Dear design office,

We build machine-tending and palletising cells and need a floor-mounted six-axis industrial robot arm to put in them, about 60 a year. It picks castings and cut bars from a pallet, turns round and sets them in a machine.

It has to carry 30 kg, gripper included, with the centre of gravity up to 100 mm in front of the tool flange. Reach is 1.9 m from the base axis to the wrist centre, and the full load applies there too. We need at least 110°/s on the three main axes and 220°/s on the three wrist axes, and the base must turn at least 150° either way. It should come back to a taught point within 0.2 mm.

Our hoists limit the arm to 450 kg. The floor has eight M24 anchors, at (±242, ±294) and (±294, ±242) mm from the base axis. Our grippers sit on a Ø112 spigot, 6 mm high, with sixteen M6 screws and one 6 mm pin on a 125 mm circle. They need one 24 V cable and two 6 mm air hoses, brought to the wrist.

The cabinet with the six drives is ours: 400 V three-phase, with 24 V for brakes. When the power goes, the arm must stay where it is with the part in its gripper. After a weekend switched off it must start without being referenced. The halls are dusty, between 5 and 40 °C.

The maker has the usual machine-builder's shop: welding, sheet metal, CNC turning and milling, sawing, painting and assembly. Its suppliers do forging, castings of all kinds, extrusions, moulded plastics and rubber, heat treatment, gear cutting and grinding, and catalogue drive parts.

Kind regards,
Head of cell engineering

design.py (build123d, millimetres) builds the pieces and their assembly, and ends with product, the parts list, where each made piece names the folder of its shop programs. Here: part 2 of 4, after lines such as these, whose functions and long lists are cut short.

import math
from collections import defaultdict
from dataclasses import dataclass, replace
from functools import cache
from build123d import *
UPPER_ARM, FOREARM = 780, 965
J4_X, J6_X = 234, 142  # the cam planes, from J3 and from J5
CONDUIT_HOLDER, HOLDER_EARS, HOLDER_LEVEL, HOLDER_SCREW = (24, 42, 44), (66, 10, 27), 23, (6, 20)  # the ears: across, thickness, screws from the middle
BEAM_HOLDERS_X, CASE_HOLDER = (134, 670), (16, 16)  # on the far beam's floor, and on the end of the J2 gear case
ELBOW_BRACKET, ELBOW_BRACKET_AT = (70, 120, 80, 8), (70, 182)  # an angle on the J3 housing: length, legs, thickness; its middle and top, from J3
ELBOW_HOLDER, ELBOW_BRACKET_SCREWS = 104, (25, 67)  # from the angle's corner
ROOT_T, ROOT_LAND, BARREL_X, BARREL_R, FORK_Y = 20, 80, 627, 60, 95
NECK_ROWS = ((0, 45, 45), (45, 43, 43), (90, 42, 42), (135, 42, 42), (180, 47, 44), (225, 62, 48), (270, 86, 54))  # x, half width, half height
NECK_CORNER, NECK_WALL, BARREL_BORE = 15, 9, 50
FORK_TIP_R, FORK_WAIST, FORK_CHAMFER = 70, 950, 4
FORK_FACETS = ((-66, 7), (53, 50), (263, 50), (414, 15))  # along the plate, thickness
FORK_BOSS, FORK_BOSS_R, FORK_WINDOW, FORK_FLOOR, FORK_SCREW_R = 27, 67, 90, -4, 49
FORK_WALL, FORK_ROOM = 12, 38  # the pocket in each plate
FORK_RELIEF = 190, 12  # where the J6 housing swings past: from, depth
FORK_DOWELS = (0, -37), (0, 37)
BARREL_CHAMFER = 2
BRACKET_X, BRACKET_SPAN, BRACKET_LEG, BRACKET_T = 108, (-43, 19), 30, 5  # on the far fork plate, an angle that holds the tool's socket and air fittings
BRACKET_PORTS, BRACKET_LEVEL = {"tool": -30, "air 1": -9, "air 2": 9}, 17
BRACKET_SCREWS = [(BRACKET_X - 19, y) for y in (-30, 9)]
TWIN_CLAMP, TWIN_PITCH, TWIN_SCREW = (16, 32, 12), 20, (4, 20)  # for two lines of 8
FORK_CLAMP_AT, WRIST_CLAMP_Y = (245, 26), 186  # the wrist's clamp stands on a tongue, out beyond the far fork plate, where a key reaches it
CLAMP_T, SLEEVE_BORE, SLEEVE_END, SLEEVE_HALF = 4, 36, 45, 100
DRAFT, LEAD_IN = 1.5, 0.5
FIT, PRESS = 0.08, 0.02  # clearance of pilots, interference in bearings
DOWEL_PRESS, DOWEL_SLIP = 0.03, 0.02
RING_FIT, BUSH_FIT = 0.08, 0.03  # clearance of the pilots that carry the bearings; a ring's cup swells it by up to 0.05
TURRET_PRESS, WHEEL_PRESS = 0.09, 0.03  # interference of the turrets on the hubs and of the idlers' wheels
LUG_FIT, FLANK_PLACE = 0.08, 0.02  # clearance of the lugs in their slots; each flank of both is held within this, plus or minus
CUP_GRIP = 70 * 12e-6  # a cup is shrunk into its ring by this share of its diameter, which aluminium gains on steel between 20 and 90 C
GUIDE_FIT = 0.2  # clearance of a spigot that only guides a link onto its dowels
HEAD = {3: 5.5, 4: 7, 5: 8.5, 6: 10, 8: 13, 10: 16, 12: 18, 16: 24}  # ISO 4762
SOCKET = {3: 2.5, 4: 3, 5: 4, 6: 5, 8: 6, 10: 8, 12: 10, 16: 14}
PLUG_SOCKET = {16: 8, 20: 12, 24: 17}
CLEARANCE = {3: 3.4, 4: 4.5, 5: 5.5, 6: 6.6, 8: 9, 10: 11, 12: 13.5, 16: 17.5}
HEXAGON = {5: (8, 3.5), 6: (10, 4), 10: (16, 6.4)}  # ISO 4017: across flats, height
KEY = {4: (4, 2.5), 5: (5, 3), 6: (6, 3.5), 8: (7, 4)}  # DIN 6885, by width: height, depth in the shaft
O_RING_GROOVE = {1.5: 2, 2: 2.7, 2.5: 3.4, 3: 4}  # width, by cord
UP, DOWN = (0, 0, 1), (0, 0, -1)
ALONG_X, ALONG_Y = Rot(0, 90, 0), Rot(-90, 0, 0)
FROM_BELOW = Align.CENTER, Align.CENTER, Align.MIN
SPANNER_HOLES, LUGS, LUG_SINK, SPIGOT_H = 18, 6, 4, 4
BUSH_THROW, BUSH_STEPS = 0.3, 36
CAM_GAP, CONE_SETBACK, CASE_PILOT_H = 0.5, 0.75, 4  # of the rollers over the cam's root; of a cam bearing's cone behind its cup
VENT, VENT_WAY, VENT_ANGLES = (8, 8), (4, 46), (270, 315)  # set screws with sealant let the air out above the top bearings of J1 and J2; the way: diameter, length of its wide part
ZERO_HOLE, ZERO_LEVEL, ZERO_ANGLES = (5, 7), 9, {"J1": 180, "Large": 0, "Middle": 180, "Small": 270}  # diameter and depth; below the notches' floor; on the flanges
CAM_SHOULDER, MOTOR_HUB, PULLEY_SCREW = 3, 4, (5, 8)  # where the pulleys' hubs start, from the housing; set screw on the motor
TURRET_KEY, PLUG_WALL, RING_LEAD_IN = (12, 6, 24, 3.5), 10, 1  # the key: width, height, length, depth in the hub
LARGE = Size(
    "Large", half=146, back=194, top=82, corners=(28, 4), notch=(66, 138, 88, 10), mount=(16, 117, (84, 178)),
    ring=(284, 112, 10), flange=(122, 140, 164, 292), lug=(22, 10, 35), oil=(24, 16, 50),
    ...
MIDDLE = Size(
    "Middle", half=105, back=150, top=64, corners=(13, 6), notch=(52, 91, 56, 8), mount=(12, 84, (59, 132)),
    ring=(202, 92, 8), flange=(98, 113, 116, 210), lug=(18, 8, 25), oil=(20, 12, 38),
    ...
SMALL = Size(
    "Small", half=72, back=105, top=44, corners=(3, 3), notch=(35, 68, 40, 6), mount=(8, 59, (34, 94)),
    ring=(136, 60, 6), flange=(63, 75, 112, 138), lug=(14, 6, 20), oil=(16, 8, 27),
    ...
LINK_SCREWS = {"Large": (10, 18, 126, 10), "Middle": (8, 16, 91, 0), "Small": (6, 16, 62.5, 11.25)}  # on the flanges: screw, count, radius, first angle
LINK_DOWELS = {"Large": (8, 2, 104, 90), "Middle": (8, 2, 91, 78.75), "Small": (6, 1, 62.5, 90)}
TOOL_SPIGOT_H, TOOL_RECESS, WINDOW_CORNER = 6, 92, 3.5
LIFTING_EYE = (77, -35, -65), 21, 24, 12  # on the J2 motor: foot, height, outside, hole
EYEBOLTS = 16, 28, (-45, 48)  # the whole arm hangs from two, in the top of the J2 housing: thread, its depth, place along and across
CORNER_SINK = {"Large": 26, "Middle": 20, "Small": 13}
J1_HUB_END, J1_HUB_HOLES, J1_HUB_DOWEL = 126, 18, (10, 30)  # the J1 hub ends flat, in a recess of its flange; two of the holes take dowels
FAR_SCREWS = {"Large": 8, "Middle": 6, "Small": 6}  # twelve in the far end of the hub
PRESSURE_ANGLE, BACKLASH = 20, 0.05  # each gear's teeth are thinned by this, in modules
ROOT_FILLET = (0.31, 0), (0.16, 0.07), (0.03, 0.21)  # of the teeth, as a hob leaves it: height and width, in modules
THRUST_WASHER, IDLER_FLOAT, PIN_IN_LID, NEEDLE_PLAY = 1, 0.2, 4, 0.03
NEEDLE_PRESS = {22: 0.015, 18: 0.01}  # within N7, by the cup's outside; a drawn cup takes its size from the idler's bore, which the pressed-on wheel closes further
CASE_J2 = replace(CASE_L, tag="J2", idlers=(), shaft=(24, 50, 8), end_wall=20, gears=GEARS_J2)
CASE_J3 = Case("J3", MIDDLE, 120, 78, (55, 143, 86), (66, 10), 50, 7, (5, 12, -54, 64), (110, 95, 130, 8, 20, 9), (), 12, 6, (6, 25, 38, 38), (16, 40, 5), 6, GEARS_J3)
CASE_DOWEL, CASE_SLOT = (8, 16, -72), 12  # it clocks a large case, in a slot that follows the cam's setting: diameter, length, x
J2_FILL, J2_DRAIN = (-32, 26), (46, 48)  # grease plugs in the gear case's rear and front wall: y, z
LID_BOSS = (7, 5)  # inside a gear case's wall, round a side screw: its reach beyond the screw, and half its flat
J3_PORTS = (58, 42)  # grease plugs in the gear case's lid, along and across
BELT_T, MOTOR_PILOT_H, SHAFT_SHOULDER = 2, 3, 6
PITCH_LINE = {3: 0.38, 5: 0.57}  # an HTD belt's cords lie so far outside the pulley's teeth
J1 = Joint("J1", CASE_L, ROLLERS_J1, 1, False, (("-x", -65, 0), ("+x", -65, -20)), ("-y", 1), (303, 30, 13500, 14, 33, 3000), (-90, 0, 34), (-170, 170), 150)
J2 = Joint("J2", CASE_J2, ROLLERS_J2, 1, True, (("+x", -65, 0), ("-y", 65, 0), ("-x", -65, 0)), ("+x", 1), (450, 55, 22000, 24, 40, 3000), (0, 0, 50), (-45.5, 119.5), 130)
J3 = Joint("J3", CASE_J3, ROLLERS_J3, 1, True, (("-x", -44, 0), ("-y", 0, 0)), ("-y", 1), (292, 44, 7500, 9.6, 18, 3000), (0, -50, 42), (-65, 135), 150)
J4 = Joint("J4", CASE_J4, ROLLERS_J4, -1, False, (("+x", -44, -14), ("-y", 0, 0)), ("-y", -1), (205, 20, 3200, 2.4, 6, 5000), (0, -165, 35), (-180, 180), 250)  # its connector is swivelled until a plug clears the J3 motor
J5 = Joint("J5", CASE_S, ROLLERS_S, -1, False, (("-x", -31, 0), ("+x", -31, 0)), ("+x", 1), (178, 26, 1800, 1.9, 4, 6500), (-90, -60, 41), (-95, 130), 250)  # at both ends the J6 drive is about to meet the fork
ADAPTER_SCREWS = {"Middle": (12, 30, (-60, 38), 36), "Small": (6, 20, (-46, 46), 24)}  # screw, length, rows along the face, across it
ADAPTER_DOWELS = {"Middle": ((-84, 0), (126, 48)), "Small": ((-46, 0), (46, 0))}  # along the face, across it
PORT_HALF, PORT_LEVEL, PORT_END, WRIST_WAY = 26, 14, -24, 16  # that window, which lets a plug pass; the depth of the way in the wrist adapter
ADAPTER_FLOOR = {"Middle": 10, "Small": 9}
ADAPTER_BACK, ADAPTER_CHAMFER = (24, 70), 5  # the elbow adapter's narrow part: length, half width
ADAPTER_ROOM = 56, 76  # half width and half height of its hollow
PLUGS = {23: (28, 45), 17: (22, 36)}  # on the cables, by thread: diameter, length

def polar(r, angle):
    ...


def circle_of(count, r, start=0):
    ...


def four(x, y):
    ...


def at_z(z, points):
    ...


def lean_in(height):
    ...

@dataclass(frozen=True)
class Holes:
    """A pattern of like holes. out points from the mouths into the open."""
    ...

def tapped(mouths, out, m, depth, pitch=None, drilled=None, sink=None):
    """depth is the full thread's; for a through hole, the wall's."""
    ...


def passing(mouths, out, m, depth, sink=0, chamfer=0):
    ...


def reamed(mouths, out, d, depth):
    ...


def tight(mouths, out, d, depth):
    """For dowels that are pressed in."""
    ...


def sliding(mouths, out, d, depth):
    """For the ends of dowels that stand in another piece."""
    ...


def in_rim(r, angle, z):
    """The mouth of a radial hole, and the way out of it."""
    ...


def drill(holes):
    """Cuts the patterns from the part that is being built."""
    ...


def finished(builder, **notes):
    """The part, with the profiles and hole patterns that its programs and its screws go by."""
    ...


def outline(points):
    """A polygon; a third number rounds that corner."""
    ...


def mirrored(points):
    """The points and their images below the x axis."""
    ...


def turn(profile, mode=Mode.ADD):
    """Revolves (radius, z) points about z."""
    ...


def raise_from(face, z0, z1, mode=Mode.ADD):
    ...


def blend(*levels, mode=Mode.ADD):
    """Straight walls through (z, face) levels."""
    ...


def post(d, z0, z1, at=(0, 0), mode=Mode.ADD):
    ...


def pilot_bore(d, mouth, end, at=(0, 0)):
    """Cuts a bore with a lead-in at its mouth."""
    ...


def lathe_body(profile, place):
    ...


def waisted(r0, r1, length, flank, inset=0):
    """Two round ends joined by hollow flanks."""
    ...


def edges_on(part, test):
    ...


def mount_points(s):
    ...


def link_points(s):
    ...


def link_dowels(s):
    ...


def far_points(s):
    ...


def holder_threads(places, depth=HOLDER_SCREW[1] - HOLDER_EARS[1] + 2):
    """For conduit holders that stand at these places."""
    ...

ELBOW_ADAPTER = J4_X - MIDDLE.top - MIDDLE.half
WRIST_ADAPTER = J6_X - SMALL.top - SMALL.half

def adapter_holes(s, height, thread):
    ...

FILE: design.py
@cache
def make_elbow_adapter():
    s, (step, half), floor = MIDDLE, ADAPTER_BACK, ADAPTER_FLOOR["Middle"]
    holes = adapter_holes(s, ELBOW_ADAPTER, 26)
    window = outline(mirrored([(PORT_END, PORT_HALF, 12), (half + 25, PORT_HALF)]))
    back = outline([(-half, -s.half), (half, -s.half), (half, s.back), (-half, s.back)])
    room = outline([(x, y, 14) for x, y in mirrored([(-ADAPTER_ROOM[0], ADAPTER_ROOM[1]), ADAPTER_ROOM])])
    recess = ELBOW_ADAPTER - (s.ring[1] - s.top) - 3
    with BuildPart() as p:
        raise_from(housing_plan(s), step, ELBOW_ADAPTER)
        chamfer(edges_on(p.part, lambda v: v.Z < step + 0.01 and abs(v.X) > s.half - 0.01), ADAPTER_CHAMFER)
        raise_from(back, 0, step)
        post(s.ring[0] + 3, recess, ELBOW_ADAPTER, mode=Mode.SUBTRACT)
        raise_from(room, floor, recess, Mode.SUBTRACT)
        raise_from(window, 0, step, Mode.SUBTRACT)
        drill(holes)
    return finished(p, window=window, room=room, recess=recess, holes=holes)


@cache
def make_elbow_bracket():
    """Its corner is at the origin; one leg lies on the J3 housing, toward -z, and the other carries a conduit holder."""
    (length, reach, drop, t), (x, z) = ELBOW_BRACKET, ELBOW_BRACKET_SCREWS
    section = [(0, 0), (reach, 0), (reach, -t), (t, -t), (t, -drop), (0, -drop)]
    holes = dict(screws=passing([(-x, t, -z), (x, t, -z)], (0, 1, 0), HOLDER_SCREW[0], t), holder=holder_threads([Pos(0, ELBOW_HOLDER) * Rot(0, 0, 90)], t))
    with BuildPart() as p:
        extrude(Plane.YZ * outline(section), length / 2, both=True)
        drill(holes)
    return finished(p, section=section, holes=holes)


@cache
def make_wrist_adapter():
    """A way in its back leads the J5 cable down, and the tool's own lines into the J6 hub; the way's floor runs on as a tongue."""
    s, floor, half, end = SMALL, ADAPTER_FLOOR["Small"], TWIN_CLAMP[1] / 2 + 0.5, WRIST_CLAMP_Y + TWIN_CLAMP[0] / 2 + 2
    holes = adapter_holes(s, WRIST_ADAPTER, 19)
    holes["clamp"] = tapped([(0, WRIST_CLAMP_Y, WRIST_WAY)], DOWN, TWIN_SCREW[0], WRIST_ADAPTER - WRIST_WAY)
    way = outline([(-half, -20, 8), (half, -20, 8), (half, 44), (s.half + 15, 44), (s.half + 15, 64), (half, 64, 20), (half, s.back + 15), (-half, s.back + 15)])
    plan = housing_plan(s, [(half, s.back, 12), (half, end, 4)])
    with BuildPart() as p:
        raise_from(housing_plan(s), 0, WRIST_WAY)
        raise_from(plan, WRIST_WAY, WRIST_ADAPTER)
        post(s.ring[0] + 3, floor, WRIST_ADAPTER, mode=Mode.SUBTRACT)
        raise_from(way, 0, WRIST_WAY, Mode.SUBTRACT)
        drill(holes)
    return finished(p, plan=plan, way=way, holes=holes)


# ---- Forearm: x from the J4 flange

ROOT_X = J4_X + MIDDLE.flange[1]
BARREL_AT = BARREL_X - ROOT_X
FORK_LENGTH = FOREARM - BARREL_X


def neck(wall):
    def section(x, width, height):
        w, h, corner = width - wall, height - wall, NECK_CORNER - wall / 2
        return Plane.YZ.offset(x) * outline(mirrored([(-w, 0), (lean_in(h) - w, h, corner), (w - lean_in(h), h, corner), (w, 0)]))

    with BuildPart(mode=Mode.PRIVATE) as p:
        loft([section(*row) for row in NECK_ROWS])
    return p.part


@cache
def forearm_casting(stock=0):
    """Solid; the core is forearm_room."""
    r, high, ridge = MIDDLE.half + stock, MIDDLE.half + 10, 2.3  # the end faces are drafted from a ridge on the parting
    with BuildPart() as p:
        add(lathe_body([(0, -10), (r, -10), (r, 2 * ROOT_T), (0, 2 * ROOT_T)], ALONG_X))
        sides = mirrored([(-stock - 1, 0), (-stock - 1 + ridge, high), (ROOT_T + 1.3, high), (ROOT_T + 1.3 + ridge, 0)] if stock else [(0, high), (ROOT_T + 1.3, high), (ROOT_T + 1.3 + ridge, 0)])
        extrude(Plane.XZ * outline(sides), high, both=True, mode=Mode.INTERSECT)
        add(neck(0))
        fillet(edges_on(p.part, lambda v: ROOT_T < v.X < ROOT_T + 4 and 35 < math.hypot(v.Y, v.Z) < 65 and max(abs(v.Y), abs(v.Z)) < 46), 18)
        with BuildPart(mode=Mode.PRIVATE) as barrel:
            end, lean = FORK_Y + stock, lean_in(BARREL_R) * bool(stock)
            add(lathe_body(mirrored([(0, end + 1), (BARREL_R, end + 1)]), Pos(BARREL_AT, 0) * ALONG_Y))
            sides = mirrored([(-end, 0), (lean - end, BARREL_R + 1), (end - lean, BARREL_R + 1), (end, 0)])
            extrude(Plane.YZ.offset(BARREL_AT) * outline(sides), BARREL_R + 1, both=True, mode=Mode.INTERSECT)
        add(barrel.part)
    return p.part


@cache
def forearm_room(prints=10):
    bore, belly, end = BARREL_BORE / 2, BARREL_R - NECK_WALL, FORK_Y - 24
    with BuildPart() as p:
        add(neck(NECK_WALL))
        add(lathe_body([(0, -prints), (30, -prints), (30, 5), (0, 5)], ALONG_X))
        add(lathe_body(mirrored([(0, FORK_Y + prints), (bore, FORK_Y + prints), (bore, end, 4), (belly, end, 8)]), Pos(BARREL_AT, 0) * ALONG_Y))
    return p.part


@cache
def make_forearm():
    on_root = lambda points: [(0, v, -u) for u, v in points]
    holes = dict(
        root=passing(on_root(link_points(MIDDLE)), (-1, 0, 0), LINK_SCREWS["Middle"][0], ROOT_T),
        dowels=sliding(on_root(link_dowels(MIDDLE)), (-1, 0, 0), 8, ROOT_T))
    for name, way in (("near", -1), ("far", 1)):
        holes[name] = tapped([(BARREL_AT + x, way * FORK_Y, z) for x, z in circle_of(12, FORK_SCREW_R)], (0, way, 0), 5, 15)
        holes[name + " dowels"] = tight([(BARREL_AT + x, way * FORK_Y, z) for x, z in FORK_DOWELS], (0, way, 0), 6, 11)
    with BuildPart() as p:
        add(forearm_casting())
        add(forearm_room(), mode=Mode.SUBTRACT)
        add(lathe_body([(ROOT_LAND, ROOT_T), (MIDDLE.half + 1, ROOT_T), (MIDDLE.half + 1, ROOT_T + 8), (ROOT_LAND, ROOT_T + 8)], ALONG_X), mode=Mode.SUBTRACT)  # the screw heads' land
        r = MIDDLE.flange[2] / 2
        add(lathe_body([(0, 0), (r + LEAD_IN, 0), (r, LEAD_IN), (r, SPIGOT_H + 1), (0, SPIGOT_H + 1)], ALONG_X), mode=Mode.SUBTRACT)
        drill(holes)
    return finished(p, holes=holes)


def fork_room(stock=0):
    roof = FORK_FACETS[1][1] - FORK_WALL
    plan = lambda inset: outline([(x, y, 16) for x, y in mirrored([(BARREL_R + FORK_WALL + inset, FORK_ROOM - inset), (FORK_LENGTH - FORK_TIP_R - FORK_WALL - inset, FORK_ROOM - inset)])])
    with BuildPart(mode=Mode.PRIVATE) as p:
        blend((-stock, plan(-lean_in(stock))), (roof, plan(lean_in(roof))))
        fillet(p.edges().group_by(Axis.Z)[-1], 5)
    return p.part


def barrel_mouth():
    """The cast chamfer where the barrel's hole comes out of the slanted facet."""
    (x0, z0), (x1, z1) = FORK_FACETS[:2]
    slope = math.atan2(z1 - z0, x1 - x0)
    facet = Plane((0, 0, z0 - x0 * math.tan(slope)), x_dir=(math.cos(slope), 0, math.sin(slope)), z_dir=(-math.sin(slope), 0, math.cos(slope)))
    with BuildPart(mode=Mode.PRIVATE) as p:
        for height in (1, -2 * BARREL_CHAMFER):
            r = BARREL_BORE / 2 + BARREL_CHAMFER + height
            with BuildSketch(facet.move(Pos(0, 0, height))):
                Ellipse(r / math.cos(slope), r)
        loft()
    return p.part


@cache
def fork_casting(stock=0):
    """x from the barrel to J5, z outward from the barrel's end."""
    plan = lambda inset: waisted(BARREL_R, FORK_TIP_R, FORK_LENGTH, FORK_WAIST, inset)
    thick, tip = FORK_FACETS[1][1], (FORK_LENGTH, 0)
    with BuildPart() as p:
        blend((-stock, plan(-lean_in(stock))), (thick + 1, plan(lean_in(thick + 1))))
        extrude(Plane.XZ * outline([*FORK_FACETS, (FORK_FACETS[-1][0], 80), (FORK_FACETS[0][0], 80)]), 100, both=True, mode=Mode.SUBTRACT)
        facets = [f for f in p.faces().filter_by(GeomType.PLANE) if f.normal_at().Z > 0.5]
        chamfer([e for f in facets for e in f.edges() if e.geom_type != GeomType.LINE], FORK_CHAMFER)
        add(barrel_mouth(), mode=Mode.SUBTRACT)
        boss = FORK_TIP_R - 0.5
        add(lathe_body([(0, 1), (boss, 1), (boss - lean_in(FORK_BOSS + stock + 1), -FORK_BOSS - stock), (0, -FORK_BOSS - stock)], Pos(*tip)))
        window = FORK_WINDOW / 2 - stock
        add(lathe_body([(0, FORK_FLOOR + stock), (window - 1.2 * bool(stock), FORK_FLOOR + stock), (window + 0.6 * bool(stock), thick), (0, thick)], Pos(*tip)), mode=Mode.SUBTRACT)
        add(fork_room(stock), mode=Mode.SUBTRACT)
    return p.part


def fork_relief():
    with BuildSketch(mode=Mode.PRIVATE) as sketch:
        add(outline(mirrored([(FORK_RELIEF[0], 90), (FORK_LENGTH + 90, 90)])))
        with Locations((FORK_LENGTH, 0)):
            Circle(FORK_BOSS_R, mode=Mode.SUBTRACT)
    return sketch.sketch.face()


def fork_plate(**more_holes):
    thick, tip, face = FORK_FACETS[1][1], (FORK_LENGTH, 0), SPIGOT_H - FORK_BOSS
    holes = dict(
        **more_holes,
        root=passing(at_z(thick, circle_of(12, FORK_SCREW_R)), UP, 5, thick, sink=thick - 7),
        dowels=sliding(at_z(0, FORK_DOWELS), DOWN, 6, 9),
        hub=passing([(FORK_LENGTH + x, y, face) for x, y in far_points(SMALL)], DOWN, FAR_SCREWS["Small"], FORK_FLOOR - face))
    with BuildPart() as p:
        add(fork_casting())
        raise_from(fork_relief(), -FORK_BOSS, FORK_RELIEF[1], Mode.SUBTRACT)
        post(BARREL_BORE, 0, thick, mode=Mode.SUBTRACT)
        post(SMALL.hub[0] + 0.4, -FORK_BOSS, FORK_FLOOR, tip, Mode.SUBTRACT)
        pilot_bore(2 * SMALL.hub_r, -FORK_BOSS, face, tip)
        drill(holes)
    return finished(p, holes=holes)


@cache
def make_fork_plate():
    return fork_plate()


@cache
def make_far_fork_plate():
    """The same casting, with threads for the tool bracket and a cable clamp, and J5's mastering hole."""
    on_top = lambda points, m: tapped(at_z(FORK_FACETS[1][1], points), UP, m, FORK_WALL)
    zero = reamed([(FORK_LENGTH, FORK_BOSS_R, -FORK_BOSS / 2)], (0, 1, 0), *ZERO_HOLE)
    return fork_plate(bracket=on_top(BRACKET_SCREWS, 5), clamp=on_top([FORK_CLAMP_AT], TWIN_SCREW[0]), zero=zero)


@cache
def make_tool_bracket():
    """Its corner is at the origin, its foot lies toward -x."""
    leg, t, (y0, y1) = BRACKET_LEG, BRACKET_T, BRACKET_SPAN
    port = lambda lines, m, pitch: tapped([(0, BRACKET_PORTS[line], BRACKET_LEVEL) for line in lines], (1, 0, 0), m, t, pitch)
    holes = dict(screws=passing([(x - BRACKET_X, y, t) for x, y in BRACKET_SCREWS], UP, 5, t), tool=port(["tool"], 16, 1.5), air=port(["air 1", "air 2"], 10, 1))
    with BuildPart() as p:
        extrude(Plane.XZ.offset(-y1) * outline([(0, 0), (0, leg), (-t, leg), (-t, t), (-leg, t), (-leg, 0)]), y1 - y0)
        drill(holes)
    return finished(p, holes=holes)


@cache
def make_clamp_ring():
    holes = dict(screws=passing(at_z(CLAMP_T, far_points(SMALL)), UP, FAR_SCREWS["Small"], CLAMP_T))
    return turned(sleeve(SLEEVE_END + 0.4, FORK_WINDOW - 2, 0, CLAMP_T), holes)


@cache
def make_hub_sleeve():
    """Its shoulders lie between the clamp rings."""
    bore, end, r, shoulder, c = SLEEVE_BORE / 2, SLEEVE_END / 2, SMALL.hub[0] / 2 - 0.1, FORK_Y + FORK_FLOOR - 0.5, LEAD_IN
    return turned(mirrored([(bore, SLEEVE_HALF - c), (bore + c, SLEEVE_HALF), (end - c, SLEEVE_HALF), (end, SLEEVE_HALF - c), (end, shoulder), (r - c, shoulder), (r, shoulder - c)]))


# ---- Gearboxes


def turned(profile, holes=None, **notes):
    with BuildPart() as p:
        turn(profile)
        if holes:
            drill(holes)
    return finished(p, profile=profile, holes=holes or {}, **notes)


def sleeve(bore, outside, z0, z1, c=LEAD_IN):
    a, b = bore / 2, outside / 2
    return [(a + c, z0), (b - c, z0), (b, z0 + c), (b, z1 - c), (b - c, z1), (a + c, z1), (a, z1 - c), (a, z0 + c)]


def housing_plan(s, tongue=()):
    front, back = s.corners
    right = [(s.half - front, -s.half), (s.half, front - s.half), (s.half, s.back - back), (s.half - back, s.back), *tongue]
    return outline(right + [(-x, *rest) for x, *rest in reversed(right)])


def pilot_end(s):
    """Where a ring's pilot bore ends and its thread begins."""
    return s.ring_pilot[1] - s.ring_thread[1]


def housing_bore(s):
    recess, pilot, thread, floor, chamber, c = s.ring[0] / 2 + 2, s.ring_pilot[0] / 2, s.ring_thread[0] / 2, s.notch[0], s.bearing[4] - 4, RING_LEAD_IN
    return mirrored([
        (0, s.top), (recess, s.top), (recess, floor), (pilot + c, floor), (pilot, floor - c), (pilot, pilot_end(s)), (thread, pilot_end(s)), (thread, chamber), (s.chamber, chamber)])


def housing_notches(s):
    """Channels across each face, where a hook spanner reaches the ring: (width, from, to)."""
    _, wide, narrow, _ = s.notch
    return [(wide, (-s.half, 0), (s.half, 0)), (wide, (0, -s.half), (0, 0)), (narrow, (0, 0), (0, s.back))]


def cam_bore(s):
    """Diameter and inner end of the steps along the cam: bush flange, bush, room for the rib."""
    return (s.cap[0] + 1, s.half - s.cap[1]), (s.bush[0], s.cam_bearing[4] - 5), (s.cam[2], 0)


def bush_points(s):
    """The bush has twelve holes; the small one takes a screw in every other."""
    return circle_of(s.bush[3], s.cap[2] / 2, 30)


def on_side(s, face, along, z):
    """The mouth of a hole in a housing's side, and the way out of it."""
    way = int(face[0] + "1")
    return ([(way * s.half, along, z)], (way, 0, 0)) if "x" in face else ([(along, -s.half, z)], (0, -1, 0))

def housing(j):
    s, c = j.size, j.case
    m, (oil, oil_length, oil_head), holes = s.mount[0], s.oil, {}
    for way in (1, -1) if j.tapped else (j.out,):
        mouths = at_z(way * s.top, mount_points(s))
        holes[f"mount {way}"] = tapped(mouths, (0, 0, way), m, 2 * m) if j.tapped else passing(mouths, (0, 0, way), m, 2 * s.top, sink=CORNER_SINK[s.tag], chamfer=1)
    for way in (1, -1):
        ring = [(way * (s.half - s.cap[1]), s.centres + y, z - BUSH_THROW) for y, z in circle_of(BUSH_STEPS, s.cap[2] / 2)]
        holes[f"bush {way}"] = tapped(ring, (way, 0, 0), s.cap[3], 11 if s is LARGE else 8)
    d, long, places = s.dowels
    for way in {J2: (1, -1), J3: (), J5: ()}.get(j, (-j.out,)):
        holes[f"dowels {way}"] = tight(at_z(way * s.top, places), (0, 0, way), d, long / 2 + 2)
    if s is LARGE:
        pin, pin_length, x = CASE_DOWEL
        holes["dowels case"] = tight([(-s.half, s.centres + x, 0)], (-1, 0, 0), pin, pin_length / 2 + 2)
    holes["case"] = tapped([(-s.half, s.centres + y, z) for y, z in four(*c.screws[2:])], (-1, 0, 0), c.screws[0], c.screws[1] - c.floor + 3)
    holes["zero"] = reamed(*on_side(s, j.zero[0], 0, j.zero[1] * (s.notch[0] - ZERO_LEVEL)), *ZERO_HOLE)
    if j is J2:
        eyebolt, deep, (along, across) = EYEBOLTS
        holes["eyebolts"] = tapped([(s.half, along, way * across) for way in (-1, 1)], (1, 0, 0), eyebolt, deep)
    if j is J3:
        (x, top), (across, down) = ELBOW_BRACKET_AT, ELBOW_BRACKET_SCREWS
        holes["bracket"] = tapped([(x + way * across, top - down, -s.top) for way in (-1, 1)], DOWN, HOLDER_SCREW[0], HOLDER_SCREW[1] - ELBOW_BRACKET[3] + 2)
    for face, along, z in j.plugs:
        inside = s.half - math.sqrt(s.chamber**2 - (abs(along) + oil / 2) ** 2)
        holes["oil " + face] = tapped(*on_side(s, face, along, z), oil, oil_length + 5, 1.5, max(round(inside) + 1, oil_length + 9), (oil_head + 1, 2))
    if j in (J3, J5):
        screw, length, along, across = ADAPTER_SCREWS[s.tag]
        on_face, out = lambda points: [(s.half, row, z) if j is J3 else (row, -s.half, z) for row, z in points], (1, 0, 0) if j is J3 else (0, -1, 0)
        holes["adapter"] = tapped(on_face([(row, z) for row in along for z in (-across, across)]), out, screw, length - ADAPTER_FLOOR[s.tag] + 3)
        holes["dowels adapter"] = tight(on_face(ADAPTER_DOWELS[s.tag]), out, d, long / 2 + 2)
    with BuildPart() as p:
        raise_from(housing_plan(s), -s.top, s.top)
        turn(housing_bore(s), Mode.SUBTRACT)
        for width, start, end in housing_notches(s):
            run = Vector(end) - Vector(start)
            for way in (1, -1):
                section = outline([(-width / 2, 20), (-width / 2, s.notch[0] - s.top, s.notch[3]), (width / 2, s.notch[0] - s.top, s.notch[3]), (width / 2, 20)])
                extrude(Plane((*start, way * s.top), x_dir=Vector(0, 0, way).cross(run), z_dir=run) * section, run.length, mode=Mode.SUBTRACT)
        (cap, cap_x), (bush, bush_x), (room, _) = cam_bore(s)
        steps = [(0, s.half), (cap / 2, s.half), (cap / 2, cap_x), (bush / 2 + LEAD_IN, cap_x), (bush / 2, cap_x - LEAD_IN), (bush / 2, bush_x), (room / 2, bush_x)]
        add(lathe_body(mirrored(steps), Pos(0, s.centres, -BUSH_THROW) * ALONG_X), mode=Mode.SUBTRACT)
        drill(holes)
    return finished(p, holes=holes)


def o_ring_bore(bore, cord):
    """The root of its groove; the cord is squeezed by about a fifth."""
    return round(2 * (bore - 1.6 * cord)) / 2


def o_ring_groove(r, bore, cord, middle):
    """Its corners, in a rising cylinder of radius r."""
    root, half = o_ring_bore(bore, cord) / 2, O_RING_GROOVE[cord] / 2
    return [(r, middle - half), (root, middle - half), (root, middle + half), (r, middle + half)]


def bearing_ring(s, **more_holes):
    """Holds a bearing's cup and a lip seal. Its pilot centres it in the housing, its thread sets the preload, with the gearbox run warm, and two set screws lock it."""
    (outside, end, spanner), (thread, pitch), (bore, pilot_z, cord, middle), floor = s.ring, s.ring_thread, s.ring_pilot, s.notch[0] + 1
    (_, _, cup, width, start, _), (cage, cage_depth), (seal, seal_width, seal_z), c = s.bearing, s.cage_room, s.seal, LEAD_IN
    r, t, pilot, seat, land, low, relief = outside / 2, thread / 2, (bore - RING_FIT) / 2, round(cup * (1 - CUP_GRIP), 2) / 2, seal / 2 - 2, start - 2, pilot_z - math.ceil(2.5 * pitch)
    back = start + width
    profile = [
        (seat + c, low), (t - pitch, low), (t, low + pitch), (t, relief), (t - pitch, relief), (t - pitch, pilot_z), (pilot - c, pilot_z), (pilot, pilot_z + c),
        *o_ring_groove(pilot, bore, cord, middle), (pilot, floor), (r - 1, floor), (r, floor + 1),
        (r, end - 1), (r - 1, end), (s.ring_recess / 2, end), (s.ring_recess / 2, seal_z + seal_width), (seal / 2 + c, seal_z + seal_width), (seal / 2, seal_z + seal_width - c),
        (seal / 2, seal_z), (land, seal_z), (land, back + cage_depth), (cage / 2, back + cage_depth), (cage / 2, back), (seat, back), (seat, low + c)]
    holes = {k: Holes([(x, y, end - spanner - 2 + (s is SMALL))], (x / r, y / r, 0), spanner, spanner - 1) for k, (x, y) in enumerate(circle_of(SPANNER_HOLES, r, 10))}
    m, locks = s.ring_lock, circle_of(2, (outside + s.ring_recess) / 4)
    holes |= dict(way_in=passing(at_z(end, locks), UP, m, end - floor - 2 * m), locks=tapped(at_z(floor, locks), DOWN, m, 2 * m), **more_holes)
    return turned(profile, holes, threads=[(True, thread, pitch, low, relief)])


def key_plan(width, length):
    with BuildSketch(mode=Mode.PRIVATE) as sketch:
        SlotOverall(length, width)
    return sketch.sketch.face()


def key_frame(r, z):
    """On a shaft's +x side: x along the shaft, z outward."""
    return Plane((r, 0, z), x_dir=UP, z_dir=(1, 0, 0)).location


def hub_key_frame():
    return key_frame(SMALL.hub_r - TURRET_KEY[3], (SMALL.turret[1] / 2 - SMALL.bearing[4]) / 2)


def lug_slots(s):
    """Three slots across the hub's end, with flared mouths."""
    half, r = s.lug[0] / 2, s.hub_r
    edge = math.sqrt(r * r - half * half)
    flare = [(edge - 5, half), (edge + 5, half + 10), (r + 12, half + 10)]
    return [Rot(0, 0, 360 / LUGS * k) * outline(mirrored([(-x, y) for x, y in reversed(flare)] + flare)) for k in range(LUGS // 2)]


def turret_points(s):
    _, r, _, count = s.turret_screws
    return circle_of(count, r, 90 / count)


def end_threads(s, z):
    return tapped(at_z(z, far_points(s)), UP if z > 0 else DOWN, FAR_SCREWS[s.tag], 18)


def hub(s, near, far, holes, slots=()):
    """The turret is shrunk on against a collar, and screwed to it or keyed."""
    (bore, shoulder, _), c, start, face = s.hub, LEAD_IN, s.bearing[4], s.turret[1] / 2
    pilot, r, step, collar = s.hub_r - FIT / 2, s.hub_r + PRESS / 2, s.seal[2] + s.seal[1] + 1, [(shoulder / 2, face)]
    if s.turret_screws:
        m, circle, thick, _ = s.turret_screws
        collar = [(circle + m, face), (circle + m, face + thick), (shoulder / 2, face + thick)]
        holes = holes | dict(turret=passing(at_z(face + thick, turret_points(s)), UP, m, thick))
    profile = [
        (bore / 2 + 1, -far), (pilot - c, -far), (pilot, c - far), (pilot, -step), (r, -step + 1), (r, face), *collar, (shoulder / 2, start), (r, start),
        (r, step - 1), (pilot, step), (pilot, near - c), (pilot - c, near), (bore / 2 + 1, near), (bore / 2, near - 1), (bore / 2, 1 - far)]
    with BuildPart() as p:
        turn(profile)
        if not s.turret_screws:
            extrude(hub_key_frame() * key_plan(TURRET_KEY[0], TURRET_KEY[2]), TURRET_KEY[1], mode=Mode.SUBTRACT)
        for slot in slots:
            raise_from(slot, s.flange[0], near, Mode.SUBTRACT)
        drill(holes)
    return finished(p, profile=profile, holes=holes, slotted=bool(slots))


def slotted_hub(s):
    near, far, (_, m, length) = s.flange[1] - LUG_SINK, s.hub[2], s.lug
    holes = dict(near=tapped(at_z(s.flange[0], circle_of(LUGS, s.lug_r)), UP, m, length - (near - s.flange[0]) + 3))
    return hub(s, near, far, holes if s is SMALL else holes | dict(far=end_threads(s, -far)), lug_slots(s))


def j1_hub_points(z):
    """For the screws, and for the dowels."""
    points, half = at_z(z, circle_of(J1_HUB_HOLES, LARGE.lug_r)), J1_HUB_HOLES // 2
    return [p for k, p in enumerate(points) if k % half], points[::half]


def cam_key(s):
    """Frame, width and length of the pulley's key."""
    d, length, key, key_length, _ = s.cam_end
    return key_frame(d / 2 - KEY[key][1], s.half + CAM_SHOULDER + length / 2), key, key_length


def cam_bush(s):
    """Carries one cam bearing, whose cup goes in from the inner end. z is the cam's axis, from its middle; the spigot and the screws lie off it toward -y."""
    (flange, thick, circle, m, _), (thread, pitch, nose, _, _), (_, _, cup, width, start, _), (spigot, cord, middle, _) = s.cap, s.plug, s.cam_bearing, s.bush
    r, t, c, low, seat, under = (spigot - BUSH_FIT) / 2, thread / 2, LEAD_IN, start - 4, start + width + s.cup_room, s.half - thick
    relief = (seat, seat + nose - 2) if thread > cup else None  # a thread that is smaller than the cup runs out into its seat
    rim = [(flange / 2, under), (flange / 2, s.half - c), (flange / 2 - c, s.half)]
    outside = [(r - c, low), (r, low + c), *o_ring_groove(r, spigot, cord, middle), (r, under)]
    bore = [(t, s.half), (t, seat), (cup / 2, seat), (cup / 2, low + c), (cup / 2 + c, low)]
    holes = dict(screws=passing([(x, y - BUSH_THROW, s.half) for x, y in circle_of(12, circle / 2)], UP, m, thick, sink=9 if s is LARGE else m + 0.4))
    with BuildPart() as p:
        turn([(0, under), *rim, (0, s.half)])
        add(lathe_body([(0, low), *outside, (0, under)], Pos(0, -BUSH_THROW)))
        turn([(0, s.half), *bore, (0, low)], Mode.SUBTRACT)
        if relief:
            post(thread + 0.6, *relief, mode=Mode.SUBTRACT)
        drill(holes)
    return finished(p, rim=rim, outside=outside, bore=bore, holes=holes, relief=relief, threads=[(False, thread, pitch, s.half, relief[1] if relief else seat)])


def cam_plug(s, kind):
    """Backs a cup; the one on the motor's side holds the lip seal and centres the case. Thread locker holds and seals it.
    The cam is thrust both ways, so both plugs bear on their cups directly. The blind one sets the preload, with the gearbox run warm, when the housing has outgrown the cam."""
    (thread, pitch, nose, circle, pin), (_, journal, cup, width, start, _), c = s.plug, s.cam_bearing, LEAD_IN
    z, t, seal, floor, top = start + width, thread / 2, s.cam_seal / 2, s.half - PLUG_WALL, s.half + CASE_PILOT_H * (kind == "seal")
    r, pilot, bore = min(cup / 2 - 0.5, t - pitch), (s.case_pilot - FIT) / 2, journal / 2 + 2 if kind == "seal" else 0
    hollow, shoulder = r - (2.5 if s is SMALL else 4), [(t - pitch, z + nose)] * (r < t - pitch)
    end = [(pilot, s.half), (pilot, top - 0.3), (pilot - 0.3, top), (seal + c, top), (seal, top - c), (seal, s.half - 7), (bore, s.half - 7)] if bore else [(0, top)]
    inside = [(bore, floor), (hollow, floor), (hollow, z)]
    profile = [(r, z), (r, z + nose), *shoulder, (t, z + nose + pitch), (t, s.half - c), (t - c, s.half), *end, *inside]
    holes = dict(pins=Holes(at_z(top, circle_of(6, circle / 2)), UP, pin, pin + 1))
    if s is LARGE and kind == "blind":
        holes["vent"] = tapped([(0, 0, top)], UP, VENT[0], PLUG_WALL)
    return turned(profile, holes, threads=[(True, thread, pitch, z + nose, s.half)])


def flange_windows(s):
    """The six openings between the lugs, as one outline with the bore."""
    with BuildSketch(mode=Mode.PRIVATE) as sketch:
        Circle(s.hub_r)
        with PolarLocations(s.hub[0] / 2 - 2, LUGS):
            Rectangle(s.hub_r, s.lug[0] - LUG_FIT, align=(Align.MIN, Align.CENTER), mode=Mode.SUBTRACT)
        fillet([v for v in sketch.vertices() if abs(math.hypot(v.X, v.Y) - s.hub_r) < 0.01], WINDOW_CORNER)
    return sketch.sketch.face()


def link_holes(s):
    """In a flange; the tool's dowel hole is open to the tool's own pin."""
    (z0, z1, *_), d = s.flange, LINK_DOWELS[s.tag][0]
    return dict(
        link=tapped(at_z(z1, link_points(s)), UP, LINK_SCREWS[s.tag][0], z1 - z0),
        dowels=(reamed if s is SMALL else tight)(at_z(z1, link_dowels(s)), UP, d, z1 - z0))


def zero_hole(s, tag, r):
    return reamed(*in_rim(r, ZERO_ANGLES[tag], sum(s.flange[:2]) / 2), *ZERO_HOLE)


def flange_face(s, r):
    """From the rim to the top of the spigot."""
    (_, z1, spigot, _), c = s.flange, 1
    top, pilot = z1 + (TOOL_SPIGOT_H if s is SMALL else SPIGOT_H), (spigot - (FIT if s is SMALL else GUIDE_FIT)) / 2
    return [(r, z1 - c), (r - c, z1), (pilot, z1), (pilot, top - c), (pilot - c, top)]


def flange(s):
    """Six lugs slide into the hub's slots. The screws in the hub's ends hold the rated torque by friction, without play; the flanks take an overload."""
    (z0, z1, _, outside), c, lug = s.flange, 1, s.flange[1] - LUG_SINK
    r, recess = outside / 2, TOOL_RECESS / 2 if s is SMALL else s.hub_r + 2
    face = flange_face(s, r)
    top = face[-1][1]
    profile = [(s.hub[0] / 2, z0), (r - c, z0), (r, z0 + c), *face, (recess + c, top), (recess, top - c), (recess, lug), (s.hub[0] / 2, lug)]
    holes = dict(lugs=passing(at_z(lug, circle_of(LUGS, s.lug_r)), UP, s.lug[1], lug - z0), zero=zero_hole(s, s.tag, r), **link_holes(s))
    with BuildPart() as p:
        turn(profile)
        raise_from(flange_windows(s), z0, lug, Mode.SUBTRACT)
        drill(holes)
    return finished(p, profile=profile, holes=holes)


# ---- Belt cases, and the gears of J2 and J3


def case_end(c):
    return c.span + c.frame[0] / 2 + 1


def case_plan(c):
    (nose, narrow, wide), (tail, cut), end = c.nose, c.tail, case_end(c)
    waist = [(wide, c.half), (narrow, nose, 12)] if nose < c.half else []
    return outline(mirrored([(-tail, c.half - cut), (cut - tail, c.half), *waist, (end - 3, nose), (end, nose - 3)]))


def side_screws(c):
    return c.gears.side_screws if c.gears else ()


def case_room(c):
    (nose, narrow, wide), tail, half, end = c.nose, c.wall - c.tail[0], c.half - c.wall, case_end(c) - c.end_wall
    rear = -c.lid_screw[2] + c.lid_screw[3] - 2.2 * c.lid_screw[0]
    front = c.span + 2 * c.corner - 1.7 * c.frame[3] - 1
    tip = nose - c.wall
    waist = [(wide - 2, half), (front - tip, tip)] if nose < c.half else [(front - tip, tip)]
    (reach, flat), bosses = LID_BOSS, []
    for x, y in side_screws(c):
        foot = flat + half - y + reach
        bosses += [(x - foot, half), (x - flat, y - reach), (x + flat, y - reach), (x + foot, half)]
    return outline(mirrored([(x, y, 8) for x, y in [(tail, rear + tail), (half - rear, half), *bosses, *waist, (end, front - end)]]))


def lid_points(c):
    return [(x, way * y) for x, y in (c.lid_screw[2:], *side_screws(c), (c.span + c.corner, c.corner)) for way in (-1, 1)]


def idler_points(c, throw=0):
    """The bolts; with the throw, the rollers."""
    return [(c.idlers[0] + throw, way * c.idlers[1]) for way in (-1, 1)]


def drive_case(c, pilot_depth, **more_holes):
    s, m, (pin, pin_length, pin_x) = c.size, c.frame[3], CASE_DOWEL
    slot, slot_depth = Pos(pin_x, 0) * key_plan(pin + DOWEL_SLIP, CASE_SLOT) if s is LARGE else None, pin_length / 2 + 1
    motor = lambda way: [(c.span + way * c.corner, y, 0) for y in (-c.corner, c.corner)]
    holes = dict(
        housing=passing(at_z(c.floor, four(*c.screws[2:])), UP, c.screws[0], c.floor),
        motor_inner=tapped(motor(-1), DOWN, m, c.floor), motor_outer=tapped(motor(1), DOWN, m, c.floor + 3),
        lid=tapped(at_z(c.depth, lid_points(c)), UP, c.lid_screw[0], c.lid_screw[1] - 1), **more_holes)
    with BuildPart() as p:
        raise_from(case_plan(c), 0, c.depth)
        raise_from(case_room(c), c.floor, c.depth, Mode.SUBTRACT)
        pilot_bore(c.frame[1], 0, pilot_depth, (c.span, 0))  # the motor's pilot
        if c.gears:
            post(pinion_way(c), 0, c.floor, (c.span, 0), Mode.SUBTRACT)
        pilot_bore(s.case_pilot, 0, c.floor)
        if slot:
            raise_from(slot, 0, slot_depth, Mode.SUBTRACT)
        drill(holes)
    return finished(p, holes=holes, pilot_depth=pilot_depth, slot=slot, slot_depth=slot_depth)


def pinion_way(c):
    """The motor comes out with its pinion, and this hole then shows the gears."""
    return 2 * c.gears.tip(0) + 8


def gear_case(c, **more_holes):
    """Filled with fluid grease, and closed with flange sealant."""
    return drive_case(c, MOTOR_PILOT_H + 1, pin=tight([(c.gears.idler_x, 0, c.floor)], UP, c.gears.pin[0], c.floor), **more_holes)


def gear_lid(c, **more_holes):
    return case_lid(c, pin=sliding([(c.gears.idler_x, 0, 0)], DOWN, c.gears.pin[0], PIN_IN_LID + 1), **more_holes)


def belt_case(c):
    return drive_case(c, c.floor, idlers=tapped(at_z(0, idler_points(c)), DOWN, c.size.idler[3], c.floor))


def case_lid(c, **more_holes):
    holes = dict(screws=passing(at_z(c.lid, lid_points(c)), UP, c.lid_screw[0], c.lid, sink=c.lid - 3), **more_holes)
    with BuildPart() as p:
        raise_from(case_plan(c), 0, c.lid)
        chamfer(p.edges().group_by(Axis.Z)[-1], 1)
        drill(holes)
    return finished(p, holes=holes)


def belt_lid(c):
    """It comes off over the idlers' discs and leaves the belt taut."""
    return case_lid(c, idlers=Holes(at_z(c.lid, idler_points(c)), UP, c.size.idler[1] + 0.4, c.lid))


def idler_sleeve(c):
    """A pin spanner turns it on its bolt, and its off-centre journal tensions the belt. The bolt clamps it through the roller's inner ring onto the case's floor."""
    (d, disc, height, m, _, throw, pin), shoulder, under, e = c.size.idler, c.size.pulley[1], c.depth + 0.2, LEAD_IN
    top, foot, r, neck = under + c.lid + height, c.floor + 0.5, (d - FIT / 2) / 2, d / 2 + 2
    head = [(0, under), (disc / 2, under), (disc / 2, top - e), (disc / 2 - e, top), (0, top)]
    journal = [(0, foot), (r - e, foot), (r, foot + e), (r, shoulder), (neck, shoulder), (neck, under), (0, under)]
    holes = dict(bolt=passing([(0, 0, top)], UP, m, top - foot), pins=Holes(at_z(top, circle_of(2, round(0.37 * disc), 90)), UP, pin, pin + 1))
    with BuildPart() as p:
        turn(head)
        add(lathe_body(journal, Pos(throw, 0)))
        drill(holes)
    return finished(p, head=head, journal=journal, holes=holes)


def keyway_reach(bore, width):
    height, depth = KEY[width]
    return bore / 2 + height - depth + 0.3


def cut_keyway(bore, width, z0, z1):
    raise_from(outline(mirrored([(0, width / 2), (keyway_reach(bore, width), width / 2)])), z0, z1, Mode.SUBTRACT)


def gear_plan(module, teeth):
    """Involute teeth, the first on +x."""
    r, pressure, step = module * teeth / 2, math.radians(PRESSURE_ANGLE), 360 / teeth
    involute = lambda a: math.tan(a) - a
    width = lambda q: math.degrees((math.pi * r / teeth - BACKLASH * module) / 2 / r + involute(pressure) - involute(math.acos(min(1, r * math.cos(pressure) / q))))
    root = r - 1.25 * module
    form = root + ROOT_FILLET[0][0] * module
    radii = [form + k * (r + module - form) / 6 for k in range(7)]
    fillet_points = [(root + high * module, width(form) + math.degrees(wide * module / root)) for high, wide in ROOT_FILLET]
    with BuildSketch(mode=Mode.PRIVATE) as sketch:
        with BuildLine():
            for a in (k * step for k in range(teeth)):
                Spline([polar(q, a - width(q)) for q in radii])
                ThreePointArc(*[polar(radii[-1], a + way * width(radii[-1])) for way in (-1, 0, 1)])
                Spline([polar(q, a + width(q)) for q in reversed(radii)])
                Spline([polar(q, a + w) for q, w in fillet_points] + [polar(root, a + step / 2)] + [polar(q, a + step - w) for q, w in reversed(fillet_points)])
        make_face()
    return sketch.sketch.face()


def gear(g, k, face, hub, ends, bore, recess=None, key_width=0, holes=None, hub_key=None):
    """Gear k of the train, with teeth over face and a hub between ends; a recess is let in from the face's top down to the hub's end."""
    (z0, z1), (low, high), r, tip, c = face, ends, bore / 2, g.tip(k), LEAD_IN
    top = [(recess / 2, z1), (recess / 2, high)] if recess else []
    inside = [*top, (r + c, high), (r, high - c), (r, low + c), (r + c, low)]
    below = [(hub / 2 - c, low), (hub / 2, low + c), (hub / 2, z0)] * (low < z0)
    above = [(hub / 2, z1), (hub / 2, high - c), (hub / 2 - c, high)] * (high > z1)
    with BuildPart() as p:
        raise_from(gear_plan(g.module, g.teeth[k]), z0, z1)
        if below:
            turn([(0, low), *below, (0, z0)])
        if above:
            turn([(0, z1), *above, (0, high)])
        turn([(0, inside[0][1]), *inside, (0, low)], Mode.SUBTRACT)
        if key_width:
            cut_keyway(bore, key_width, low, high)
        if hub_key:
            extrude(hub_key * key_plan(*g.key), g.key[0], mode=Mode.SUBTRACT)
        if holes:
            drill(holes)
    return finished(
        p, profile=[*below, (tip, z0), (tip, z1), *above, *inside], holes=holes or {}, module=g.module, teeth=g.teeth[k], face=face, seat=(r, low, high),
        keyway=key_width and (key_width, keyway_reach(bore, key_width)), hub_key=hub_key and (hub_key, *g.key), hub_lands=[(hub / 2, low, z0), (hub / 2, z1, high)] if hub_key else [])


def pinion(c):
    """An end washer and a screw draw it against the shoulder of the motor's shaft."""
    g, (d, length, key_width) = c.gears, c.shaft
    return gear(g, 0, (g.first[0] - 1, g.first[1] + 1), g.hubs[0], (MOTOR_HUB, length), d + FIT / 4, key_width=key_width)


def idler_wheel(c):
    """Keyed and pressed onto the idler's hub, against its teeth."""
    g = c.gears
    return gear(g, 1, g.first, g.hubs[1], g.first, g.hubs[1] - WHEEL_PRESS, key_width=g.key[0])


def idler_ends(c):
    return c.floor + THRUST_WASHER, c.depth - THRUST_WASHER - IDLER_FLOAT


def idler_key_frame(g):
    return key_frame(g.hubs[1] / 2 - KEY[g.key[0]][1], sum(g.first) / 2 - 0.5)


def idler_gear(c):
    """It turns on two needle cups, between thrust washers."""
    g = c.gears
    return gear(g, 2, (g.first[1], g.second[1] + 1), g.hubs[1], idler_ends(c), g.pin[2] - NEEDLE_PRESS[g.pin[2]], hub_key=idler_key_frame(g))


def cam_gear(c):
    g, (d, length, key_width, *_) = c.gears, c.size.cam_end
    (recess, circle, size), web = g.web, CAM_SHOULDER + length
    holes = dict(lightening=Holes(at_z(web, circle_of(6, circle / 2, 30)), UP, size, web - g.second[0]))
    return gear(g, 3, g.second, g.hubs[2], (CAM_SHOULDER, web), d + FIT / 4, recess, key_width, holes)


def case_holder():
    """The conduit holder's place on the J2 gear case; it points up."""
    return Plane((case_end(CASE_J2), *CASE_HOLDER), x_dir=DOWN, z_dir=(1, 0, 0)).location


@cache
def make_j2_pinion():
    return pinion(CASE_J2)


@cache
def make_j2_idler_wheel():
    return idler_wheel(CASE_J2)


@cache
def make_j2_idler_gear():
    return idler_gear(CASE_J2)


@cache
def make_j2_cam_gear():
    return cam_gear(CASE_J2)


@cache
def make_j2_gear_case():
    """Grease goes in at the rear, just under the floor, and comes out at the front, just over the lid."""
    c, (m, length, _) = CASE_J2, SMALL.oil
    port = lambda x, at, wall: tapped([(x, *at)], (math.copysign(1, x), 0, 0), m, length + 5, 1.5, wall + 6)
    return gear_case(c, grease_rear=port(case_end(c), J2_FILL, c.end_wall), grease_front=port(-c.tail[0], J2_DRAIN, c.end_wall), holder=holder_threads([case_holder()]))


@cache
def make_j2_gear_lid():
    return gear_lid(CASE_J2)


@cache
def make_j3_pinion():
    return pinion(CASE_J3)


@cache
def make_j3_idler_wheel():
    return idler_wheel(CASE_J3)


@cache
def make_j3_idler_gear():
    return idler_gear(CASE_J3)


@cache
def make_j3_cam_gear():
    return cam_gear(CASE_J3)


@cache
def make_j3_gear_case():
    return gear_case(CASE_J3)


@cache
def make_j3_gear_lid():
    (x, y), t = J3_PORTS, CASE_J3.lid
    return gear_lid(CASE_J3, grease=tapped([(x, -y, t), (x, y, t)], UP, MIDDLE.oil[0], t, 1.5))


# ---- Bought parts


def tube(bore, outside, z0, z1):
    return turned(sleeve(bore, outside, z0, z1))


def flat_ring(bore, outside, thick):
    with BuildPart() as p:
        post(outside, 0, thick)
        post(bore, 0, thick, mode=Mode.SUBTRACT)
    return p.part


def cap_screw(m, length):
    with BuildPart() as p:
        turn([(0, -length), (m / 2, -length), (m / 2, 0), (HEAD[m] / 2, 0), (HEAD[m] / 2, 0.9 * m), (HEAD[m] / 2 - 0.1 * m, m), (0, m)])
        with BuildSketch(Plane.XY.offset(m)):
            RegularPolygon(SOCKET[m] / 2, 6, major_radius=False)
        extrude(amount=-0.55 * m, mode=Mode.SUBTRACT)
    return p.part


def set_screw(m, length):
    """ISO 4026; z = 0 is its top."""
    tip = min(0.6, 0.12 * m)
    with BuildPart() as p:
        turn([(0, -length), (m / 2 - tip, -length), (m / 2, tip - length), (m / 2, 0), (0, 0)])
        with BuildSketch():
            RegularPolygon(m / 4, 6, major_radius=False)
        extrude(amount=-0.39 * length, mode=Mode.SUBTRACT)
    return p.part


def hexagon_bolt(m, length):
    with BuildPart() as p:
        post(m, -length, 0)
        with BuildSketch():
            RegularPolygon(HEXAGON[m][0] / 2, 6, major_radius=False)
        extrude(amount=HEXAGON[m][1])
    return p.part


def dowel(d, length):
    return turned([(0, 0), (d / 2 - 0.5, 0), (d / 2, 1), (d / 2, length - 1), (d / 2 - 0.5, length), (0, length)])


def diamond_pin(d, length, shank):
    """Above its round shank it bears only across x."""
    with BuildPart() as p:
        add(dowel(d, length))
        for way in (-1, 1):
            raise_from(outline(mirrored([(way * 0.42 * d, 0), (way * 0.1 * d, d / 2), (way * d, d / 2)])), shank, length, Mode.SUBTRACT)
    return p.part


def key(width, height, length):
    with BuildPart() as p:
        extrude(key_plan(width, length), height)
    return p.part


def turret(s, rollers):
    """The ring that carries the rollers; its boss spaces the far bearing. Ring, studs, needles and rollers are one piece here."""
    (pitch_r, face), low, boss, bore, c = s.turret, -s.bearing[4], s.hub[1] / 2, s.hub_r + (PRESS - TURRET_PRESS) / 2, LEAD_IN
    inner, outer, stud, rim = pitch_r - rollers.width / 2, pitch_r + rollers.width / 2, rollers.stud / 2, rollers.d / 2
    r = inner - CAM_GAP
    holes = dict(screws=tapped(at_z(face / 2, turret_points(s)), UP, s.turret_screws[0], rollers.screws[1], drilled=rollers.screws[2])) if s.turret_screws else {}
    roller = lathe_body([(0, r - 1), (stud, r - 1), (stud, inner), (rim, inner), (rim, outer), (0, outer)], ALONG_X)
    with BuildPart() as p:
        turn([(bore + c, low), (boss, low), (boss, -face / 2), (r, -face / 2), (r, face / 2), (bore + 1, face / 2), (bore, face / 2 - 1), (bore, low + c)])
        with PolarLocations(0, rollers.count):
            add(roller)
        if holes:
            drill(holes)
        else:
            width, height, _, depth = TURRET_KEY
            raise_from(outline(mirrored([(0, width / 2), (s.hub_r - depth + height + 0.3, width / 2)])), low, face / 2, Mode.SUBTRACT)
    return finished(p, holes=holes)


def cam(s, rollers):
    """Hardened and ground, single start, +z toward the motor's side. It is drawn to its root; the rib between the rollers is left off."""
    (half, shank, room), (_, journal, _, width, start, _), (d, length, *_, screw), c = s.cam, s.cam_bearing, s.cam_end, LEAD_IN
    rim, j, seat, tail = room / 2 - 1.5, (journal + PRESS) / 2, s.half + CAM_SHOULDER, CONE_SETBACK - start - width
    end, (frame, key, key_length) = seat + length - 0.5, cam_key(s)
    holes = dict(end=tapped([(0, 0, end)], UP, screw, 2 * screw + 2))
    with BuildPart() as p:
        turn([
            (0, tail), (j - c, tail), (j, tail + c), (j, -start), (shank / 2, -start), (shank / 2, -half), (rim, -half), (rim, half), (shank / 2, half),
            (shank / 2, start), (j, start), (j, seat - 1), (j - c, seat), (d / 2 - FIT / 4, seat), (d / 2 - FIT / 4, end - c), (d / 2 - c, end), (0, end)])
        Torus(s.centres, math.hypot(s.turret[0] + rollers.width / 2, rollers.d / 2) + CAM_GAP, mode=Mode.SUBTRACT)
        extrude(frame * key_plan(key, key_length), key, mode=Mode.SUBTRACT)
        drill(holes)
    return finished(p, holes=holes)


def tapered_bearing(sizes, cup, setback=0):
    """Cone or cup; the cone's large end is at the smaller z."""
    _, bore, outside, width, z, _ = sizes
    wide, narrow = [(bore + share * (outside - bore)) / 2 for share in (0.66, 0.42)]
    if cup:
        return turned([(wide + 0.1, z), (outside / 2, z), (outside / 2, z + width - 1), (outside / 2 - 1, z + width), (narrow + 0.1, z + width)])
    return turned([(bore / 2, z + 1), (bore / 2 + 1, z), (wide, z), (narrow + (wide - narrow) * setback / width, z + width - setback), (bore / 2, z + width - setback)])


def lip_seal(shaft, outside, width, z):
    """DIN 3760, the lip toward the oil. Drawn as fitted, without the oversize of its rim and the grip of its lip."""
    a, b = shaft / 2, outside / 2
    return turned([(a, z + 1), (a + 2, z + 1), (a + 2, z + width - 2), (b - 1.5, z + width - 2), (b - 1.5, z), (b - 0.6, z), (b, z + 0.6), (b, z + width), (a + 1, z + width), (a, z + 2)])


def o_ring(bore, cord):
    with BuildPart() as p:
        Torus((bore + cord) / 2, cord / 2)
    return p.part


def oil_plug(s):
    """Its sealing ring is drawn as part of the head."""
    d, length, head = s.oil
    with BuildPart() as p:
        turn([(0, -length), (d / 2, -length), (d / 2, 0), (head / 2, 0), (head / 2, 3), (head / 2 - 1, 4), (0, 4)])
        with BuildSketch(Plane.XY.offset(4)):
            RegularPolygon(PLUG_SOCKET[d] / 2, 6, major_radius=False)
        extrude(amount=-7, mode=Mode.SUBTRACT)
    return p.part


def pulley_r(s, teeth):
    """Over the teeth, which lie inside the belt's pitch line."""
    return round(s.belt[0] * teeth / 2 / math.pi - PITCH_LINE[s.belt[0]], 2)


def pulley_plan(s, teeth):
    r, pitch = pulley_r(s, teeth), s.belt[0]
    with BuildSketch(mode=Mode.PRIVATE) as sketch:
        Circle(r)
        with PolarLocations(r - 0.11 * pitch, teeth, 180 / teeth):
            Circle(0.31 * pitch, mode=Mode.SUBTRACT)
    return sketch.sketch.face()


def pulley(c, large):
    """HTD profile, keyed; the motor's has flanges that guide the belt, and a set screw."""
    s = c.size
    (z0, z1), teeth = s.pulley, s.belt[2 + large]
    r, (bore, key_width) = pulley_r(s, teeth), (s.cam_end[0], s.cam_end[2]) if large else (c.shaft[0] + FIT / 4, c.shaft[2])
    start, boss = (CAM_SHOULDER, bore + 12) if large else (MOTOR_HUB, c.shaft[0] + 2 * PULLEY_SCREW[1])
    with BuildPart() as p:
        raise_from(pulley_plan(s, teeth), z0, z1)
        post(boss, start, z0)
        if large:
            post(2 * r - 2 * s.belt[0] - 6, start + s.cam_end[1], z1, mode=Mode.SUBTRACT)
        else:
            post(2 * r + 6, z0, z0 + 1)
            post(2 * r + 6, z1 - 1, z1)
            drill(dict(screw=pulley_thread(c)))
        pilot_bore(bore, start, z1)
        cut_keyway(bore, key_width, start, z1)
    return p.part


def pulley_thread(c):
    """In the hub of the motor's pulley, a quarter turn from the key."""
    m, length = PULLEY_SCREW
    return tapped([(0, c.shaft[0] / 2 + length, (MOTOR_HUB + c.size.pulley[0]) / 2)], (0, 1, 0), m, length + 1)

def idler_roller(c):
    """Toothed, since it runs inside the belt. Its inner ring stands on the floor; ring, balls and roller are one piece here."""
    s = c.size
    (z0, z1), a = s.pulley, s.idler[0] / 2
    with BuildPart() as p:
        raise_from(pulley_plan(s, s.belt[4]), z0 + 0.5, z1 - 0.5)
        post(2 * a + 4, c.floor, z1)
        pilot_bore(2 * a, z1, c.floor)
    return p.part


def belt_line(c, out):
    """The belt's face (out = 0) or back, round both pulleys and both idlers: it bends one way only."""
    s = c.size
    small, large, idler = (pulley_r(s, teeth) + out for teeth in s.belt[2:])
    idlers = [(Vector(p), idler) for p in idler_points(c, s.idler[5])]
    wheels = [(Vector(0, 0), large), idlers[0], (Vector(c.span, 0), small), idlers[1]]
    runs = []
    for (a, ra), (b, rb) in zip(wheels, wheels[1:] + wheels[:1]):
        normal = (b - a).normalized().rotate(Axis.Z, -math.degrees(math.acos((ra - rb) / (b - a).length)))
        runs.append((a + normal * ra, b + normal * rb))
    with BuildSketch(mode=Mode.PRIVATE) as sketch:
        with BuildLine():
            for (start, end), (following, _) in zip(runs, runs[1:] + runs[:1]):
                Line(start, end)
                TangentArc(end, following, tangent=end - start)
        make_face()
    return sketch.sketch.face()


def belt(c):
    """Its teeth are left off."""
    middle, half = sum(c.size.pulley) / 2, c.size.belt[1] / 2
    with BuildPart() as p:
        raise_from(belt_line(c, BELT_T), middle - half, middle + half)
        raise_from(belt_line(c, 0), middle - half, middle + half, Mode.SUBTRACT)
    return p.part


def motor_flat(c):
    """The width of the body's flat sides."""
    square, m = c.frame[0], c.frame[3]
    return min(2 * c.corner - HEAD[m] - 2, 0.68 * square if square < 150 else 86)


def tie_screw(j):
    return {LARGE: 5, MIDDLE: 4, SMALL: 3}[j.size]


def tie_seats(j):
    """The motor's own screws lie in scallops at the edges of two flats: those of the rear cover, and on the motors of J2 and J3 those of the flange. Each with its scallop's length."""
    m, (length, cover, *_), thick = tie_screw(j), j.motor, j.case.frame[5]
    points, sunk = four((motor_flat(j.case) - m) / 2 - 1, (j.case.frame[0] - HEAD[m] - 2) / 2), cover if j in (J1, J2, J3) else m
    rows = [(sunk - length, sunk)] + [(-thick, 2 * m)] * (j in (J2, J3))
    return [(Pos(x, y, z) * Rot(180, 0, 0), scallop) for z, scallop in rows for x, y in points]


def motor_stator(j):
    """The flange face is z = 0, the body lies toward -z, the connector stands on +x."""
    (square, pilot, _, m, _, thick), (length, cover, *_), corner, tie = j.case.frame, j.motor, j.case.corner, tie_screw(j)
    flat, round_r = motor_flat(j.case), min(corner * math.sqrt(2) - HEAD[m] / 2 - 1, square / 2 - 1)
    with BuildPart() as p:
        with BuildSketch():
            RectangleRounded(square, square, 0.08 * square)
            with Locations(*four(corner, corner)):
                Circle(CLEARANCE[m] / 2, mode=Mode.SUBTRACT)
        extrude(amount=-thick)
        for z0, z1, less in ((-thick, cover - length, 5 if j is J4 else 1), (cover - length, -length, 1 if j is J4 else 2)):
            with BuildSketch(Plane.XY.offset(z0)):
                Rectangle(square - less, flat - less)
                Rectangle(flat - less, square - less)
                Circle(round_r - less / 2)
            extrude(amount=z1 - z0)
        chamfer(p.faces().sort_by(Axis.Z)[0].edges(), 1)
        post(pilot - FIT, 0, MOTOR_PILOT_H)
        post(j.case.shaft[0] + SHAFT_SHOULDER * bool(j.case.gears) + 0.2, -40, MOTOR_PILOT_H, mode=Mode.SUBTRACT)
        for seat, scallop in tie_seats(j):
            add(lathe_body([(0, -2 * tie), (tie / 2, -2 * tie), (tie / 2, 0), (HEAD[tie] / 2 + 1.5, 0), (HEAD[tie] / 2 + 1.5, scallop), (0, scallop)], seat), mode=Mode.SUBTRACT)
    return p.part


def motor_rotor(j):
    """The shaft with its key, and for a pinion a shoulder and a centre thread, DIN 332-D; the windings, brake and encoder stay undrawn."""
    (d, length, width), g = j.case.shaft, j.case.gears
    end = length - 0.5 * bool(g)
    holes = dict(end=tapped([(0, 0, end)], UP, g.end_screw, 2 * g.end_screw + 2)) if g else {}
    with BuildPart() as p:
        post(d, -40, end)
        extrude(key_frame(d / 2 - KEY[width][1], (MOTOR_HUB + length) / 2) * key_plan(width, length - 10), KEY[width][0])
        if g:
            post(d + SHAFT_SHOULDER, -40, MOTOR_HUB)
            drill(holes)
    return finished(p, holes=holes)


def motor_connector(nose):
    """Angled hybrid connector, M23 or M17; it stands on z = 0 and opens toward +x."""
    d, (high, long) = nose + 3, (18, 26) if nose < 20 else (32, 48)
    with BuildPart() as p:
        Box(d + 2, d + 2, 4, align=FROM_BELOW)
        post(d - 2, 4, high + d / 2 - 1)
        with Locations(Pos(-d / 2 + 2, 0, high) * ALONG_X):
            Cylinder(d / 2, long - 4, align=FROM_BELOW)
        add(lathe_body([(0, long - 18), (nose / 2, long - 18), (nose / 2, long), (d / 2 - 4, long), (d / 2 - 4, long - 3), (0, long - 3)], Pos(0, 0, high) * ALONG_X))
    return finished(p, mouth=Pos(long, 0, high) * ALONG_X)


def cable_plug(nose):
    """z = 0 lies on the connector's rim, and its nut reaches over the thread."""
    d, length = PLUGS[nose]
    return turned([(0, 0), (nose / 2, 0), (nose / 2, -9), (d / 2, -9), (d / 2, 6), (d / 2 - 1, 6), (d / 2 - 1, length - 8), (d / 3, length), (0, length)])


def lifting_eye():
    _, height, outside, hole = LIFTING_EYE
    with BuildPart() as p:
        with BuildSketch(Plane.XZ):
            Rectangle(height, outside, align=(Align.MIN, Align.CENTER))
            with Locations((height, 0)):
                Circle(outside / 2)
                Circle(hole / 2, mode=Mode.SUBTRACT)
        extrude(amount=2.5, both=True)
    return p.part
